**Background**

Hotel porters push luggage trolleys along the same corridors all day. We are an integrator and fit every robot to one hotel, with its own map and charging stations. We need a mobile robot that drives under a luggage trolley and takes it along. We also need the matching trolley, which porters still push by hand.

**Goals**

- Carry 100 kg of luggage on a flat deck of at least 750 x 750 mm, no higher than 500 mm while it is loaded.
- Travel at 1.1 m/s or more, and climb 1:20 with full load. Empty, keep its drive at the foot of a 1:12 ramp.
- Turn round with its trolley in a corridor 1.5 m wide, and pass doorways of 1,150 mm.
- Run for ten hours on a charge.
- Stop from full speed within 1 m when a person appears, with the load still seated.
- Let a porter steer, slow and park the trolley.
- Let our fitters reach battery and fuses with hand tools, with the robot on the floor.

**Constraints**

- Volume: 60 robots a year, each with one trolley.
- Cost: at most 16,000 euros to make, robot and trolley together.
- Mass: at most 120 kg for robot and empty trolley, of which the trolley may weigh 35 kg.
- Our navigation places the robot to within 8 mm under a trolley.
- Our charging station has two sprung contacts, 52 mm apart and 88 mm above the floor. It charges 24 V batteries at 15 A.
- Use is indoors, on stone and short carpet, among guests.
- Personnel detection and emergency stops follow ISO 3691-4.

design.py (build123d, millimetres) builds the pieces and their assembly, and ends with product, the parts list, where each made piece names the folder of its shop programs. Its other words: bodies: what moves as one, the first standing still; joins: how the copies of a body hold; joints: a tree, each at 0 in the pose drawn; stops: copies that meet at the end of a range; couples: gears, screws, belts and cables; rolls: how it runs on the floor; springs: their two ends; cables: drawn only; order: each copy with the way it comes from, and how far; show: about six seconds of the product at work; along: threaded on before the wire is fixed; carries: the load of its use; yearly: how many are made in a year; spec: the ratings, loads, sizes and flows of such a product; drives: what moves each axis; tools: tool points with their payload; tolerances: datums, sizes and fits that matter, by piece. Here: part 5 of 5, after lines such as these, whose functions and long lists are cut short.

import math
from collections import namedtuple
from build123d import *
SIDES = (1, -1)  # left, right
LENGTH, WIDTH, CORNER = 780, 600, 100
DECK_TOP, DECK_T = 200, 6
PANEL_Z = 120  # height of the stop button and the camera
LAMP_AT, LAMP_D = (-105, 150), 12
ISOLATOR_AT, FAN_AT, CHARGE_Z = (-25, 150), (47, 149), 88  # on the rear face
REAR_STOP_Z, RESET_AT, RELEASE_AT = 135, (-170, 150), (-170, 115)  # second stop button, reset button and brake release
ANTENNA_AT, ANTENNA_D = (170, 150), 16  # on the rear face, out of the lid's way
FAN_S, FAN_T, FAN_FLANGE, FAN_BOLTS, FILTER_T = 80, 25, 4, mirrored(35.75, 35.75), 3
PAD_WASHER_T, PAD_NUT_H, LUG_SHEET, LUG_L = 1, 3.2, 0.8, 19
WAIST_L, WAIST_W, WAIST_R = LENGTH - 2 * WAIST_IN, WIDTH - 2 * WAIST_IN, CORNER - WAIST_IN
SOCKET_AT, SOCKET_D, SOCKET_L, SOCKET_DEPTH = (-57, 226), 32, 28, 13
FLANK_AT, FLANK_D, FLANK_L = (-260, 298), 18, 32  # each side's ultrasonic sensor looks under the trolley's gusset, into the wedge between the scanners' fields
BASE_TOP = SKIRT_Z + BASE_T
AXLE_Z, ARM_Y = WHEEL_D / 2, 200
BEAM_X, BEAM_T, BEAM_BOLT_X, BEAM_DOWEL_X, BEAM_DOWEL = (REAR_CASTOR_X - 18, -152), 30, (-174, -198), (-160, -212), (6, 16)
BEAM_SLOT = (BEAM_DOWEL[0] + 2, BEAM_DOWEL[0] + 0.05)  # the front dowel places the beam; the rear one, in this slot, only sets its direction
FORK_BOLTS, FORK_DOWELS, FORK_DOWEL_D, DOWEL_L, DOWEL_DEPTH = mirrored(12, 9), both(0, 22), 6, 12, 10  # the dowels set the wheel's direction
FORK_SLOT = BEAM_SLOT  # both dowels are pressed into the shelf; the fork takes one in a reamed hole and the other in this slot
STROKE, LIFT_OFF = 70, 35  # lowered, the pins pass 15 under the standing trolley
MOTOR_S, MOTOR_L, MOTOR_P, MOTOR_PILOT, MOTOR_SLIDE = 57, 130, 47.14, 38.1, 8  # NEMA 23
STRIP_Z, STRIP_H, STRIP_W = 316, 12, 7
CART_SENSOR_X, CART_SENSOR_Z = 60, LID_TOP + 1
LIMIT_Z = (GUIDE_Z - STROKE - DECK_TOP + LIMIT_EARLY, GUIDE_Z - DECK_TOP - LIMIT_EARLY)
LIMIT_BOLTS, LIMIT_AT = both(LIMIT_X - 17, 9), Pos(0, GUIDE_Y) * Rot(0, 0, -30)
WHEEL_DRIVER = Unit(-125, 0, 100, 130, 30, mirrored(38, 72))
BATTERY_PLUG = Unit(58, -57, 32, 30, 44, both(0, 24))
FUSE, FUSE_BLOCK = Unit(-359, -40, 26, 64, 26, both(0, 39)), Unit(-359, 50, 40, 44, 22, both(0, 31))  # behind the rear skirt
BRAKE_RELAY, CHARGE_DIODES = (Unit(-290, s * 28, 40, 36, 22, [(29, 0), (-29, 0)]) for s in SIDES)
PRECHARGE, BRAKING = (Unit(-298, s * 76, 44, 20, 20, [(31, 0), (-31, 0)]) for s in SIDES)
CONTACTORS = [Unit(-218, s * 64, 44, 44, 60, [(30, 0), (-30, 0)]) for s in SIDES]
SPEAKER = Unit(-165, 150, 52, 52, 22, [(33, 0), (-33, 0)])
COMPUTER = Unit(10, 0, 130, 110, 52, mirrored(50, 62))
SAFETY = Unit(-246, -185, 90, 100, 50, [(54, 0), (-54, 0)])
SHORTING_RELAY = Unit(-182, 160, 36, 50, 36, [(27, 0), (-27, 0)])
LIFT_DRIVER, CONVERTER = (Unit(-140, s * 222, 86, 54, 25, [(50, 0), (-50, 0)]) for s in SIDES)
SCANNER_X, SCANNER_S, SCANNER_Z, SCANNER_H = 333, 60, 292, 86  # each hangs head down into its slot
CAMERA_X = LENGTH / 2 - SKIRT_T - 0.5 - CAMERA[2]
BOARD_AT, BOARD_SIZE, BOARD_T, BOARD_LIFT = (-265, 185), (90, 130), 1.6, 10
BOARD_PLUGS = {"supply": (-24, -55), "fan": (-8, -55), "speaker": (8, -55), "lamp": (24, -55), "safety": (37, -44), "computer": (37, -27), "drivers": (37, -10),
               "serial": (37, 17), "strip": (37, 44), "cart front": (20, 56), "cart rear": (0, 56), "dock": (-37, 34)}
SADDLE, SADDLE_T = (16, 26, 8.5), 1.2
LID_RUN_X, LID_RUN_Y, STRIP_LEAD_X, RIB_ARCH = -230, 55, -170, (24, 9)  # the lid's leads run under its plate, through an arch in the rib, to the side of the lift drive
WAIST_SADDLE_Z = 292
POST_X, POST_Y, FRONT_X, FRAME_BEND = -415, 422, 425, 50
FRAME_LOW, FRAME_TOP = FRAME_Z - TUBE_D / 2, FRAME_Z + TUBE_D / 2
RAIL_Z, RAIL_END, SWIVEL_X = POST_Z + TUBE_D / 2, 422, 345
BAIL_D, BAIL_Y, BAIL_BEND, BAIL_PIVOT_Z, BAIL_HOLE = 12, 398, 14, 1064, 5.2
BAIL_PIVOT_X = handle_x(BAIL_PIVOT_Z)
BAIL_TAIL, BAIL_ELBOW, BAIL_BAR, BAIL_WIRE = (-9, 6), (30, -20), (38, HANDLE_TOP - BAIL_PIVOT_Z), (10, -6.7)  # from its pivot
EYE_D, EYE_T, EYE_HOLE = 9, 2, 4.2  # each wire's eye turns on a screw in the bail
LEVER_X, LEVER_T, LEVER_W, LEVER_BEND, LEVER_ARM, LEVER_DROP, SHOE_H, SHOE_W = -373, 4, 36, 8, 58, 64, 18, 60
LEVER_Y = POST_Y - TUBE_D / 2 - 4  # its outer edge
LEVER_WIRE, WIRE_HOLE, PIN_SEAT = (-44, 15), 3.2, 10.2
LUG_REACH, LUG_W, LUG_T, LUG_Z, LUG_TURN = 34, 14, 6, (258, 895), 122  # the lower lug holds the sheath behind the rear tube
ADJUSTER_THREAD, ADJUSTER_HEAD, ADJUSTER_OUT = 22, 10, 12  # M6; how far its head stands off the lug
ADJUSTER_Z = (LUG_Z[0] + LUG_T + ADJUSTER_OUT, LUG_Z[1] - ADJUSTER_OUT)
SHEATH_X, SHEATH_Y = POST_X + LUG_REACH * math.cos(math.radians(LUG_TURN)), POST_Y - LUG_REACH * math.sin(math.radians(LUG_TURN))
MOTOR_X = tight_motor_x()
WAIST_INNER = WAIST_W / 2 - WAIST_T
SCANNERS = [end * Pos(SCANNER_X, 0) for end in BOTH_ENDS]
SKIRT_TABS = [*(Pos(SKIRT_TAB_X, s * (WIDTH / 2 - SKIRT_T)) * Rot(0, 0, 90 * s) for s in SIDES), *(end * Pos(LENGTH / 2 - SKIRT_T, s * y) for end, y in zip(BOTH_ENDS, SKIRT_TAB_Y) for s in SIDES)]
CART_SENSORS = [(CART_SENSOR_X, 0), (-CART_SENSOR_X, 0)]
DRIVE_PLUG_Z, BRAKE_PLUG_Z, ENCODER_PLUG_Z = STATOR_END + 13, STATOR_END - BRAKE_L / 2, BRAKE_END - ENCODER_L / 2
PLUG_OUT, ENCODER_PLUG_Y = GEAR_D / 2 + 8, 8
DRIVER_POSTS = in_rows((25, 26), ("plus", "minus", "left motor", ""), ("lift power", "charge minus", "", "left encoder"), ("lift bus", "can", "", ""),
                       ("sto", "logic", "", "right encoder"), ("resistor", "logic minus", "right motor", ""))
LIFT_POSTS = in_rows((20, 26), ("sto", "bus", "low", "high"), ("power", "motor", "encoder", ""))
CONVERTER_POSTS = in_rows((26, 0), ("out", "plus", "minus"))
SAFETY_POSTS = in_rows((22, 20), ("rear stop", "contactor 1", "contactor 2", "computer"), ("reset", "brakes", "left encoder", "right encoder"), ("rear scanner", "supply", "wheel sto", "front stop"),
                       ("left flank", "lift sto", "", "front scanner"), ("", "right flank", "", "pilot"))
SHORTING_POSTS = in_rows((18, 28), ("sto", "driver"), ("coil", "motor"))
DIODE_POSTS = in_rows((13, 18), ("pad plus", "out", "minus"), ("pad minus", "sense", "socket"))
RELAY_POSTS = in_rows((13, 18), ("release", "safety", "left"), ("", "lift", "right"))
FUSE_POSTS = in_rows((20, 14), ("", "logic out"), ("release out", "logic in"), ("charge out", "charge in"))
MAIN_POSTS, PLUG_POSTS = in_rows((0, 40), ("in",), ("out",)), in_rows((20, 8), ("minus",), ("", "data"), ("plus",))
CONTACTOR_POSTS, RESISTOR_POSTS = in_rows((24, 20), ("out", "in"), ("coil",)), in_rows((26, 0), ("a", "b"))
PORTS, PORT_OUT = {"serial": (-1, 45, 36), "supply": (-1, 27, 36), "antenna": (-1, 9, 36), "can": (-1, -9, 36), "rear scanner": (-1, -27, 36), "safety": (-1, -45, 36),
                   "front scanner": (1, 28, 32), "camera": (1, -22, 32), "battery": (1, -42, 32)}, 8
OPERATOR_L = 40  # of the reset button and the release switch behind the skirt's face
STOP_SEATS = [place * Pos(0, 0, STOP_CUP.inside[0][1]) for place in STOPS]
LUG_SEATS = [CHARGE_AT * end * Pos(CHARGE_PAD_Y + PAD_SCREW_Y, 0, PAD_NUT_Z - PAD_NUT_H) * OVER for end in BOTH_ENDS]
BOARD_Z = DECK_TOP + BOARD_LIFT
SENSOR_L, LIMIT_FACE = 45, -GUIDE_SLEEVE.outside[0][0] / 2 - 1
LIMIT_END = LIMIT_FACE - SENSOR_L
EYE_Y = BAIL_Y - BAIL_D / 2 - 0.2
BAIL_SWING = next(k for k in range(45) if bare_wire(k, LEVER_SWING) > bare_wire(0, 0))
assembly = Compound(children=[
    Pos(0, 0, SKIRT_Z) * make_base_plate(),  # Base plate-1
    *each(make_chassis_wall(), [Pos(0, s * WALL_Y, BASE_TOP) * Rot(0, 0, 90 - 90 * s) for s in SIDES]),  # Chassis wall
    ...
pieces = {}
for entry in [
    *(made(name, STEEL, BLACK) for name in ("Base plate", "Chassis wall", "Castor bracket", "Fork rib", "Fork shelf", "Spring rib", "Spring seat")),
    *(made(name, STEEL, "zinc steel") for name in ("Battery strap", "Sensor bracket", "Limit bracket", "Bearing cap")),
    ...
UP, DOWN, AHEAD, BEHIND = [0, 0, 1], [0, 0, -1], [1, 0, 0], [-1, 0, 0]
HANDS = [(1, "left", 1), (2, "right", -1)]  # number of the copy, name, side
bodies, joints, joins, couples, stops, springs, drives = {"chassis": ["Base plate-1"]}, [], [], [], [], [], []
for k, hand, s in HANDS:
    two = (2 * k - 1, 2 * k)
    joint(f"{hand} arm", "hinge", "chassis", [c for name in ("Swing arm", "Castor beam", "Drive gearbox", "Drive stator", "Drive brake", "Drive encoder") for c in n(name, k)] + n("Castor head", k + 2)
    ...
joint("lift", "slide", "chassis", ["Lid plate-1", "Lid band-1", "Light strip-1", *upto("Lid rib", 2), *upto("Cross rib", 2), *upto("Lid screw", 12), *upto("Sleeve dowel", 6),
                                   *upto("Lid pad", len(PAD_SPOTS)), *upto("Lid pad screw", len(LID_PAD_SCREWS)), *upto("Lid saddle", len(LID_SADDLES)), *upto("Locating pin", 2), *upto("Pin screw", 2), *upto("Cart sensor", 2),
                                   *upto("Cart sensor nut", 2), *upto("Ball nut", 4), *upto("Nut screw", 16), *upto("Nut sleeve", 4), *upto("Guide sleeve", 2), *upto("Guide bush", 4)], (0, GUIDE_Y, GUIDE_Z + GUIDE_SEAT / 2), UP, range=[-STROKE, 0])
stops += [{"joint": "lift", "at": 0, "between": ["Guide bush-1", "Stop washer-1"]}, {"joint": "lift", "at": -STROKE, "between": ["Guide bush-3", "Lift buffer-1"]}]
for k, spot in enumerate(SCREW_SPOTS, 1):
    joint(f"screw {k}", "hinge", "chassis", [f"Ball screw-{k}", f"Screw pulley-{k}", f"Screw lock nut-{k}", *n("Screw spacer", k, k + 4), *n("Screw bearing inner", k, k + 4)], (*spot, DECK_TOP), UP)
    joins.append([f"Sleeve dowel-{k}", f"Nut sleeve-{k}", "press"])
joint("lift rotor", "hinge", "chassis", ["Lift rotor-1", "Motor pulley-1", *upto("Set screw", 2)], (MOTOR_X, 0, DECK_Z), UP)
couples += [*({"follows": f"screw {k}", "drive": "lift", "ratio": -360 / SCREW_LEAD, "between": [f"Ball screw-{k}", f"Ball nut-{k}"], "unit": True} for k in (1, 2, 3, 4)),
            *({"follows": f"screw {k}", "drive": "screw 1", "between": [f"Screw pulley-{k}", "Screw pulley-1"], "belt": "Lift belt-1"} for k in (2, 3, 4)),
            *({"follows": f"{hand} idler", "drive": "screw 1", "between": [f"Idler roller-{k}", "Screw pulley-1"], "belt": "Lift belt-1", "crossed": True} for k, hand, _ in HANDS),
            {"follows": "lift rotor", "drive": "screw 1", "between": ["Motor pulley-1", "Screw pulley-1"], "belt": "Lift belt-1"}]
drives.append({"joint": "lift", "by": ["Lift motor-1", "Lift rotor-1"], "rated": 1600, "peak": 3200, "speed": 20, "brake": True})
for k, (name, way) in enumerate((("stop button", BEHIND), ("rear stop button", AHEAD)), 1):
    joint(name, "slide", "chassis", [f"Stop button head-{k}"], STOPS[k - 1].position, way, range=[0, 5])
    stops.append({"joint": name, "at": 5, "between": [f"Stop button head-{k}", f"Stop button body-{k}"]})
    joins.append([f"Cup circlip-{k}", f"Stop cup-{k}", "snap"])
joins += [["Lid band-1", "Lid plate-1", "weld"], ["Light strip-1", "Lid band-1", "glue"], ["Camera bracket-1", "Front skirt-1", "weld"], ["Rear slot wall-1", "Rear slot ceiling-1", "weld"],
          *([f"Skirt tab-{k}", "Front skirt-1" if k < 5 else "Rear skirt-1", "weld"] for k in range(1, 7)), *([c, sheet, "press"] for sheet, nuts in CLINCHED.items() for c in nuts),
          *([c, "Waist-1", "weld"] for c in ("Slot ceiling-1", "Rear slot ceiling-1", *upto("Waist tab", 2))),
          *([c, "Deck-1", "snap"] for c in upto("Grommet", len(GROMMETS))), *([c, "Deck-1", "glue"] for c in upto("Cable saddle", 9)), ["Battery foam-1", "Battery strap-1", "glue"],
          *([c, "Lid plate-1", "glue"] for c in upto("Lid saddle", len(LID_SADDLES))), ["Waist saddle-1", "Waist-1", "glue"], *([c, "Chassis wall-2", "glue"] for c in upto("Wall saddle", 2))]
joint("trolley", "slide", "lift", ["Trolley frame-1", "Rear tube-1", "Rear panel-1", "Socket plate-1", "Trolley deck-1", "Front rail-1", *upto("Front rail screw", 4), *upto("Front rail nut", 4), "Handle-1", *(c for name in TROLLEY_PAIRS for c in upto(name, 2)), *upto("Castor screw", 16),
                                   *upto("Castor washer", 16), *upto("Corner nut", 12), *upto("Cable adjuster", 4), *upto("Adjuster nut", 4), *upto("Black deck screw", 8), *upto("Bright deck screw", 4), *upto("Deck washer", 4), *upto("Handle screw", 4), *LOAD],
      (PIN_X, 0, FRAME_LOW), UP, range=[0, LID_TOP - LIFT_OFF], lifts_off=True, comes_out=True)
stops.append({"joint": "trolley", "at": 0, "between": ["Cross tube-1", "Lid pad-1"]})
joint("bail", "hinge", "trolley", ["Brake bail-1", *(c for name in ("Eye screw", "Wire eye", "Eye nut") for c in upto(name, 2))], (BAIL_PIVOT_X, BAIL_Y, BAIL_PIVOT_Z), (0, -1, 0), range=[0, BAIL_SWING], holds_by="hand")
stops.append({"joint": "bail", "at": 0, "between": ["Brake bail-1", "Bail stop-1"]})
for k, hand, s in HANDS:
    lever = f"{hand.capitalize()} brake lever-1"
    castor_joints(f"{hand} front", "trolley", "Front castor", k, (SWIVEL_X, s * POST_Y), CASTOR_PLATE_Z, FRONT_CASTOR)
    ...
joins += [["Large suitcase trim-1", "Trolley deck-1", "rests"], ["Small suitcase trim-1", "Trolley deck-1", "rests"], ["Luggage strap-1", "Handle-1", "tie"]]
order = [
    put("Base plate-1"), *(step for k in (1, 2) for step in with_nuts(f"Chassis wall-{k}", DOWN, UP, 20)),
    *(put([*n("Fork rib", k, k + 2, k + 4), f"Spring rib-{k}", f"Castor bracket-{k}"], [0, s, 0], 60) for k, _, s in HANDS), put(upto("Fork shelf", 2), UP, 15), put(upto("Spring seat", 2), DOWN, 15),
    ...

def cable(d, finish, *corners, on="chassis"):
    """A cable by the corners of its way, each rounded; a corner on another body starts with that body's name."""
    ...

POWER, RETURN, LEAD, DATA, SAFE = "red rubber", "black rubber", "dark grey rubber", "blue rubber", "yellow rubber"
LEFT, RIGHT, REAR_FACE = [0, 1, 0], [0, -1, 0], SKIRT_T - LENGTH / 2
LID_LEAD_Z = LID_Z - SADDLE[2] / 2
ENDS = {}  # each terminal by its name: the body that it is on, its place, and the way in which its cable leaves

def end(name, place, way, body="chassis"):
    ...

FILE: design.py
for floor, units in ((BASE_TOP, {"driver": (WHEEL_DRIVER, DRIVER_POSTS), "battery": (BATTERY_PLUG, PLUG_POSTS), "main fuse": (FUSE, MAIN_POSTS), "fuses": (FUSE_BLOCK, FUSE_POSTS), "relay": (BRAKE_RELAY, RELAY_POSTS),
                                 "diodes": (CHARGE_DIODES, DIODE_POSTS), "precharge": (PRECHARGE, RESISTOR_POSTS), "braking": (BRAKING, RESISTOR_POSTS),
                                 "contactor 1": (CONTACTORS[0], CONTACTOR_POSTS), "contactor 2": (CONTACTORS[1], CONTACTOR_POSTS)}),
                     (DECK_TOP, {"safety": (SAFETY, SAFETY_POSTS), "lift driver": (LIFT_DRIVER, LIFT_POSTS), "converter": (CONVERTER, CONVERTER_POSTS), "shorting relay": (SHORTING_RELAY, SHORTING_POSTS)})):
    for label, (unit, posts) in units.items():
        for name, (x, y) in posts.items():
            end(f"{label} {name}", (unit.x + x, unit.y + y, floor + unit.height), UP)
for name, (way, y, z) in PORTS.items():
    end(f"computer {name}", (COMPUTER.x + way * (COMPUTER.length / 2 + PORT_OUT), COMPUTER.y + y, DECK_TOP + z), (way, 0, 0))
for name, (x, y) in BOARD_PLUGS.items():
    end(f"board {name}", (BOARD_AT[0] + x, BOARD_AT[1] + y, BOARD_Z + BOARD_T), UP)
for k, hand, s in HANDS:
    for name, along, up in (("motor", DRIVE_PLUG_Z, 0), ("brake", BRAKE_PLUG_Z, 0), ("encoder", ENCODER_PLUG_Z, -ENCODER_PLUG_Y), ("second encoder output", ENCODER_PLUG_Z, ENCODER_PLUG_Y)):
        end(f"{hand} {name}", (-PLUG_OUT, s * (ARM_Y + along), AXLE_Z + up), BEHIND, f"{hand} arm")
    end(f"{hand} flank", (FLANK_AT[0], s * (WAIST_W / 2 - FLANK_L), FLANK_AT[1]), (0, -s, 0))
for k, (name, s) in enumerate((("front", 1), ("rear", -1))):
    end(f"{name} stop", (STOP_SEATS[k] * Pos(-14, 9.8, -40)).position, UP)
    end(f"{name} scanner outputs", (s * (SCANNER_X - 15), -SCANNER_S / 2, SCANNER_Z - 18), RIGHT)
    end(f"{name} scanner data", (s * (SCANNER_X - 15), SCANNER_S / 2, SCANNER_Z - 18), LEFT)
    end(f"pad {('minus', 'plus')[k]}", (LUG_SEATS[k] * Pos(LUG_L, 0, 2.75)).position, LUG_SEATS[k].x_axis.direction)
    end(f"{('low', 'high')[k]} limit", (LIMIT_AT * Pos(LIMIT_END, 0, DECK_TOP + LIMIT_Z[k])).position, -LIMIT_AT.x_axis.direction)
    end(f"isolator {('in', 'out')[k]}", (REAR_FACE + 46, ISOLATOR_AT[0], ISOLATOR_AT[1] + 13 * s), AHEAD)
    end(f"isolator {('in', 'out')[k]} tap", (REAR_FACE + 42, ISOLATOR_AT[0] + 5, ISOLATOR_AT[1] + 13 * s), LEFT)
    end(f"contactor 1 {('in', 'out')[k]} tap", ENDS[f"contactor 1 {('in', 'out')[k]}"][1] + Vector(5 * s, 0, -2), (s, 0, 0))
end("lift motor", (MOTOR_X + 10, MOTOR_S / 2, 140), LEFT)
end("lift brake", (MOTOR_X - 28, 0, 98), BEHIND)
end("lift encoder", (MOTOR_X - 25, 0, 76), BEHIND)
end("reset button", (OPERATOR_L - LENGTH / 2, *RESET_AT), AHEAD)
end("release in", (OPERATOR_L - LENGTH / 2, RELEASE_AT[0] - 4, RELEASE_AT[1] + 3), AHEAD)
end("release out", (OPERATOR_L - LENGTH / 2, RELEASE_AT[0] + 4, RELEASE_AT[1] - 3), AHEAD)
end("charge socket", (SOCKET_AT[0], SOCKET_L - WAIST_W / 2, SOCKET_AT[1]), LEFT)
end("socket pilot", (SOCKET_AT[0], SOCKET_L - WAIST_W / 2, SOCKET_AT[1] + 10), LEFT)
end("antenna", (14 - LENGTH / 2, *ANTENNA_AT), AHEAD)
end("fan", (REAR_FACE + FILTER_T + FAN_T, FAN_AT[0] + 25, FAN_AT[1] + 36), AHEAD)
end("speaker", (SPEAKER.x, SPEAKER.y, BASE_TOP + SPEAKER.height), UP)
end("lamp", (LENGTH / 2 - 28, *LAMP_AT), BEHIND)
end("camera", (CAMERA_X, 0, PANEL_Z), BEHIND)
for name, (x, y) in zip(("cart front", "cart rear"), CART_SENSORS):
    end(name, (x, y, CART_SENSOR_Z - SENSOR_L), DOWN, "lift")
end("strip", (STRIP_LEAD_X, WIDTH / 2 - STRIP_W, STRIP_Z + 9), (0, -0.05, 1), "lift")


def lead(d, finish, first, *corners):
    """A cable from terminal to terminal; each is given by its name and by how far the cable runs straight from it."""
    def stub(name, straight):
        body, place, way = ENDS[name]
        return [(body, *place), (body, *(place + way * straight))]

    return cable(d, finish, *stub(*first), *corners[:-1], *stub(*corners[-1])[::-1])


def lid_lead(d, name, straight, lane, *corners):
    """From the lid through its saddles and the waist's to the board. Only 200 hang free, between two saddles from which the lift drive is out of reach."""
    x, under, wall = LID_RUN_X + lane, LID_LEAD_Z, WAIST_INNER - SADDLE[2] / 2
    loop = [("lift", x, 214, under), ("lift", x, 200, 350), (x, wall, WAIST_SADDLE_Z + 30), (x, wall, WAIST_SADDLE_Z - 24)]
    return lead(d, LEAD, (name, straight), *(("lift", *corner) for corner in corners), ("lift", x, corners[-1][1], under), *loop, (f"board {name}", 22))


# Rails
#   Battery 25.6 V (29.2 V at the end of a charge), 40 Ah, fused inside -> drawer plug -> fuse 40 A -> isolator, in 6 mm2.
#   Charging, 15 A: pads or side socket -> ideal diodes, which keep both dead to the touch -> fuse 20 A -> the isolator's battery stud; minus goes to the wheel driver's stud.
#   Drive rail, 40 A peak: isolator -> contactor 2 -> contactor 1 -> wheel driver -> lift driver. Contactor 2 closes first and charges the drivers through 22 ohm; braking energy goes to 2.2 ohm.
#   Logic rail, regulated 24 V, 6 A: isolator -> fuse 10 A -> converter -> control board (a fuse for every outlet) -> computer 1 A; safety controller, scanners, flank sensors, contactor and relay coils and brakes 2.3 A;
#     both drivers' logic 0.3 A, so that they keep their counts at any stop; light strip 0.5 A; fan, lamp and each cart sensor behind a fuse of 0.5 A.
#   5 V, 0.5 A: the board's regulator, for its controller and clock, its RS-232 transceiver and the speaker. The camera takes 5 V from the computer's USB.
#   Brake release, 3 A: from the fuse block's charging bus, so that it works with the isolator off, and from the side socket when the battery is flat.
# Loads and inputs
#   Wheel motors (10 A, 20 A peak) and their encoders: wheel driver. Lift motor (10 A, 20 A peak), its encoder and both limit sensors: lift driver. CAN: computer -> wheel driver -> lift driver.
#   The lift motor's phases pass the shorting relay, whose coil hangs on the lift's STO line: with the drives off it parts them from the driver and shorts them.
#   The battery's BMS counts the charge, and sends it with current and temperature through the drawer plug to the computer's second CAN port; at 25 % the robot goes to its charger.
#   The three spring brakes (0.4 A each) hang on the brake relay, not on a driver or the drive rail: a motor that runs on cannot keep them open.
#   Both stop buttons (2 NC), both scanners (2 OSSD, field select), both flank sensors (2 OSSD), the side socket's pilot switch (2 NC), reset button,
#     the wheel encoders' second outputs and the mirror contacts of contactors, relay and release switch: safety controller.
#   Scanners, safety controller (Ethernet), camera and antenna: computer. Cart sensors, the diodes' charging signal, fan, lamp, speaker, light strip: control board, which has an RS-232 line to the computer.
# Stops
#   A person in a field, which reaches 1.2 m ahead at full speed: the drivers brake at 1.25 m/s2 for at most 1 s, then STO and brake relay fall; the contactors stay closed,
#     and the robot goes on, at 0.4 m/s2, when the field is free. The spring brakes give 320 N: 1.5 m/s2 laden, and twice what a 1:12 ramp asks.
#   A stop button, too high a speed or a contact that sticks: STO, brake relay and both contactors fall at once, and stay off until the reset button is pressed.
#   The safety controller picks the field by the wheels' speed and direction. It allows 0.3 m/s backwards, and the short docking field, which leaves out trolley and charger, below 0.1 m/s.
#   The scanners see 135 and 86 degrees to each side, and the flank sensors the wedge between. The lowered lid covers these, so that the robot then turns only at docking speed.
#   A plug in the side socket opens its pilot switch, live or not: STO and brakes hold wheels and lift until it is pulled. At the dock, the charging signal tells that the pads have made.
#   The key frees the wheel brakes one way, to push the robot, and the lift's brake while it is held the other way; either way the drives are off.
#     The shorted motor then sets the laden trolley down at about 10 mm/s, with 6 A in its windings, and the lid comes to rest on two buffers.
# The gear motors' leads rise in slack loops over the wheel driver, which take up the rockers' travel
# The leads of skirts and waist have plugs and service loops, which are drawn short, and the lid's have a plug in their loop
cables = [
    # Battery, charging and drive rail
    lead(6, POWER, ("battery plus", 4), (58, -88, 144), (-58, -88, 144), (-107, -86, 132), (-287, -51, 96), ("main fuse in", 16)),
    lead(6, POWER, ("main fuse out", 6), (-324, -36, 136), ("isolator in", 22)),
    lead(6, POWER, ("isolator out", 7), ("contactor 2 in", 17)),
    lead(6, POWER, ("contactor 2 out", 6), (-215, -63, 130), (-181, -9, 123), ("contactor 1 in", 18)),
    lead(6, POWER, ("contactor 1 out", 26), (-194, 87, 113), ("driver plus", 10)),
    lead(6, RETURN, ("battery minus", 18), (68, -88, 152), (-52, -88, 152), (-130, 35, 135), ("driver minus", 4)),
    lead(7, RETURN, ("driver lift power", 6), (-220, 74, 209), (-208, 158, 238), (-210, 202, 247), ("lift driver power", 21)),
    lead(3, POWER, ("contactor 1 in tap", 11), (-192, 90, 109), (-235, 89, 103), ("precharge b", 5)),
    lead(3, POWER, ("contactor 1 out tap", 4), ("precharge a", 7)),
    lead(5, LEAD, ("driver resistor", 10), (-218, -81, 110), ("braking b", 13)),
    lead(4, POWER, ("pad plus", 15), (-346, 66, 82), ("diodes pad plus", 12)),
    lead(4, RETURN, ("pad minus", 19), (-348, -65, 80), ("diodes pad minus", 11)),
    lead(6, LEAD, ("charge socket", 12), (-116, -206, 229), (-161, -154, 219), (-200, -101, 212), (-222, -76, 209), ("diodes socket", 6)),
    lead(4, RETURN, ("diodes minus", 19), (-215, -27, 55), ("driver charge minus", 18)),
    lead(4, POWER, ("diodes out", 19), ("fuses charge in", 20)),
    lead(4, POWER, ("fuses charge out", 4), (-347, -2, 144), ("isolator in tap", 8)),
    # Logic rail
    lead(4, POWER, ("isolator out tap", 6), ("fuses logic in", 5)),
    lead(4, POWER, ("fuses logic out", 5), (-340, 43, 92), (-269, -62, 204), (-187, -148, 210), ("converter plus", 19)),
    lead(4, RETURN, ("driver logic minus", 4), (-215, -62, 201), (-140, -179, 263), ("converter minus", 9)),
    lead(5, LEAD, ("converter out", 24), (-199, -121, 207), (-250, -80, 211), (-274, 40, 209), ("board supply", 21)),
    lead(4, LEAD, ("board safety", 16), (-260, -46, 204), (-266, -148, 254), ("safety supply", 17)),
    lead(4, LEAD, ("computer supply", 9), (-90, 64, 207), (-108, 97, 204), (-201, 97, 204), ("board computer", 19)),
    lead(3, LEAD, ("board drivers", 20), (-233, 144, 218), (-223, 63, 206), ("driver logic", 4)),
    # Motors, encoders and limits
    lead(7, LEAD, ("left motor", 26), (-64, 70, 134), ("driver left motor", 66)),
    lead(7, LEAD, ("right motor", 26), (-64, -70, 134), ("driver right motor", 66)),
    lead(4, LEAD, ("left encoder", 18), (-56, 34, 108), ("driver left encoder", 40)),
    lead(4, LEAD, ("right encoder", 18), (-56, -34, 108), ("driver right encoder", 40)),
    lead(7, LEAD, ("lift motor", 18), (-211, 64, 209), (-185, 100, 262), ("shorting relay motor", 30)),
    lead(7, LEAD, ("shorting relay driver", 22), ("lift driver motor", 33)),
    lead(4, LEAD, ("lift encoder", 14), (-255, 44, 145), (-209, 74, 221), (-173, 114, 204), (-156, 148, 220), (-140, 187, 234), ("lift driver encoder", 25)),
    lead(3, LEAD, ("low limit", 5), ("lift driver low", 11)),
    lead(3, LEAD, ("high limit", 8), ("lift driver high", 4)),
    # Brakes
    lead(3, SAFE, ("left brake", 14), (-80, 42, 120), (-140, 38, 78), ("relay left", 14)),
    lead(3, SAFE, ("right brake", 4), (-153, -92, 49), (-211, -23, 45), ("relay right", 14)),
    lead(3, SAFE, ("lift brake", 5), ("relay lift", 5)),
    lead(3, POWER, ("fuses release out", 6), (-358, 22, 82), ("release in", 11)),
    lead(4, SAFE, ("release out", 10), (-325, -103, 110), (-321, -78, 111), ("relay release", 11)),
    # Stop circuit
    lead(4, SAFE, ("relay safety", 5), (-267, -112, 245), ("safety brakes", 19)),
    lead(4, SAFE, ("contactor 1 coil", 39), (-268, 19, 168), (-268, -65, 192), (-243, -118, 268), ("safety contactor 1", 10)),
    lead(4, SAFE, ("contactor 2 coil", 75), (-224, -66, 203), (-233, -127, 263), ("safety contactor 2", 11)),
    lead(3, SAFE, ("driver sto", 4), (-228, -65, 198), (-240, -147, 256), ("safety wheel sto", 13)),
    lead(3, SAFE, ("shorting relay coil", 10), (-292, 66, 242), (-293, -50, 243), (-279, -110, 253), ("safety lift sto", 10)),
    lead(3, SAFE, ("shorting relay sto", 14), ("lift driver sto", 22)),
    lead(3, SAFE, ("socket pilot", 14), (-100, -240, 275), ("safety pilot", 16)),
    lead(4, SAFE, ("left flank", 20), (-297, 60, 243), (-297, -60, 243), (-296, -170, 272), ("safety left flank", 20)),
    lead(4, SAFE, ("right flank", 26), ("safety right flank", 12)),

    lead(4, SAFE, ("left second encoder output", 16), (-54, 10, 150), (-100, -40, 170), (-118, -63, 214), (-139, -107, 209), (-159, -119, 205), (-206, -151, 255), ("safety left encoder", 19)),
    lead(4, SAFE, ("right second encoder output", 16), (-60, -20, 150), (-195, -50, 150), (-210, -55, 185), (-213, -65, 209), (-215, -153, 274), ("safety right encoder", 4)),
    lead(4, SAFE, ("front stop", 24), (316, 58, 190), (164, 55, 190), (-95, -42, 187), (-111, -64, 209), (-160, -95, 208), (-190, -189, 266), ("safety front stop", 14)),
    lead(4, SAFE, ("rear stop", 6), (-278, -67, 192), (-282, -124, 260), ("safety rear stop", 18)),
    lead(3, SAFE, ("reset button", 10), (-320, -90, 164), (-283, -63, 194), (-284, -147, 265), ("safety reset", 8)),
    lead(5, SAFE, ("front scanner outputs", 8), (237, -115, 258), (85, -213, 243), (29, -196, 225), (-17, -190, 224), (-132, -204, 267), ("safety front scanner", 16)),
    lead(5, SAFE, ("rear scanner outputs", 4), ("safety rear scanner", 16)),
    # Data, signals and small loads
    lead(4, DATA, ("computer can", 7), (-103, -36, 201), ("driver can", 4)),
    lead(4, DATA, ("driver lift bus", 18), (-111, 55, 210), (-131, 82, 209), (-156, 137, 207), (-162, 193, 230), ("lift driver bus", 16)),
    lead(4, DATA, ("computer serial", 8), (-108, 103, 204), (-201, 103, 204), ("board serial", 17)),
    lead(5, DATA, ("computer safety", 11), (-101, -102, 204), (-200, -102, 204), (-180, -122, 257), ("safety computer", 24)),
    lead(5, DATA, ("computer rear scanner", 12), (-104, -95, 204), (-205, -95, 204), (-262, 23, 218), ("rear scanner data", 24)),
    lead(5, DATA, ("front scanner data", 19), (200, 28, 204), (131, 28, 204), ("computer front scanner", 5)),
    lead(4, DATA, ("camera", 8), (309, -51, 190), (164, -51, 190), (125, -37, 188), ("computer camera", 7)),
    lead(3, LEAD, ("computer antenna", 6), (-108, 91, 204), (-213, 91, 204), (-273, 70, 204), (-311, 68, 163), (-337, 105, 148), ("antenna", 10)),
    lead(3, LEAD, ("lamp", 16), (342, -74, 150), (325, -59, 190), (164, -59, 190), (-84, 39, 181), (-110, 60, 205), (-163, 100, 208), ("board lamp", 12)),
    lead(3, LEAD, ("fan", 74), (-282, 75, 205), ("board fan", 14)),
    lead(3, LEAD, ("speaker", 8), (-42, 96, 97), (-53, 85, 116), (-196, 89, 180), (-239, 59, 205), ("board speaker", 12)),
    lead(4, DATA, ("battery data", 102), (109, -33, 178), ("computer battery", 11)),
    lead(3, LEAD, ("diodes sense", 20), (-284, 62, 180), (-284, 66, 215), (-300, 150, 240), ("board dock", 24)),
    lid_lead(4, "strip", 96, 6, (STRIP_LEAD_X, 125, LID_LEAD_Z)),
    lid_lead(3, "cart front", 16, 0, (CART_SENSOR_X, 30, 370), (CART_SENSOR_X, LID_RUN_Y + 3, LID_LEAD_Z)),
    lid_lead(3, "cart rear", 16, -6, (-CART_SENSOR_X, 30, 370), (-CART_SENSOR_X, LID_RUN_Y - 3, LID_LEAD_Z)),
]
for _, hand, s in HANDS:  # Bowden wires and their sheaths
    upper, lower, eye = (POST_X, s * (POST_Y - LUG_REACH)), (SHEATH_X, s * SHEATH_Y), Vector(BAIL_PIVOT_X + BAIL_WIRE[0], s * (EYE_Y - EYE_T / 2), BAIL_PIVOT_Z + BAIL_WIRE[1])
    mouth = Vector(*upper, ADJUSTER_Z[1] + ADJUSTER_THREAD + 4)
    sheath = [(*upper, ADJUSTER_Z[1] - ADJUSTER_HEAD), (*upper, 740), (*lower, 540), (*lower, ADJUSTER_Z[0] + ADJUSTER_HEAD)]
    cables += [cable(5, RETURN, *sheath, on="trolley"),
               cable(1.5, "bright steel", ("bail", *(eye + (mouth - eye).normalized() * EYE_D / 2)), tuple(mouth), *sheath[1:3],
                     (*lower, ADJUSTER_Z[0] - ADJUSTER_THREAD - 4), (f"{hand} brake", LEVER_X + LEVER_WIRE[0], s * (LEVER_Y - LEVER_WIRE[1]), RAIL_Z + LEVER_BEND), on="trolley")]

SET_DOWN = STROKE - LIFT_OFF
product = {
    "name": "Luggage cart transport robot",
    "yearly": 60,
    "pieces": pieces, "bodies": bodies, "joins": joins, "joints": joints, "stops": stops, "couples": couples, "springs": springs, "drives": drives, "cables": cables, "order": order,
    "tools": [{"on": "Lid plate-1", "at": [0, 0, FRAME_LOW], "payload_kg": 100}],
    "rolls": {"along": AHEAD, "wheels": [["left wheel", "Tyre-1"], ["right wheel", "Tyre-2"], *([f"castor {k} wheel", f"Castor wheel-{k}"] for k in range(1, 5))]},
    "carries": [{"on": ["Trolley deck-1"], "newtons": 1000}],
    "tolerances": {"Castor beam": {"features": [{"at": [BEAM_DOWEL_X[1], s * BEAM_SLOT[1] / 2, DOWEL_DEPTH / 2], "place": 0.02} for s in SIDES]},
                   "Pivot fork": {"features": [{"at": [s * FORK_SLOT[1] / 2, FORK_DOWELS[1][1], DOWEL_DEPTH / 2], "place": 0.02} for s in SIDES]}},  # the slots' flanks
    "show": [{"move": {"lift": -LIFT_OFF}, "seconds": 0.9}, {"move": {"lift": -STROKE, "trolley": SET_DOWN}, "seconds": 0.6}, {"move": {"bail": BAIL_SWING}, "seconds": 0.4}, {"move": {"bail": 0}, "seconds": 0.3},
             {"move": {"lift": -LIFT_OFF, "trolley": 0}, "seconds": 0.6}, {"move": {"lift": 0}, "seconds": 0.9}, {"move": {"roll": 900}, "seconds": 2.5}],
    "spec": {"grams": 95000, "volts": 24, "watts": 95, "run_hours": 10},
}
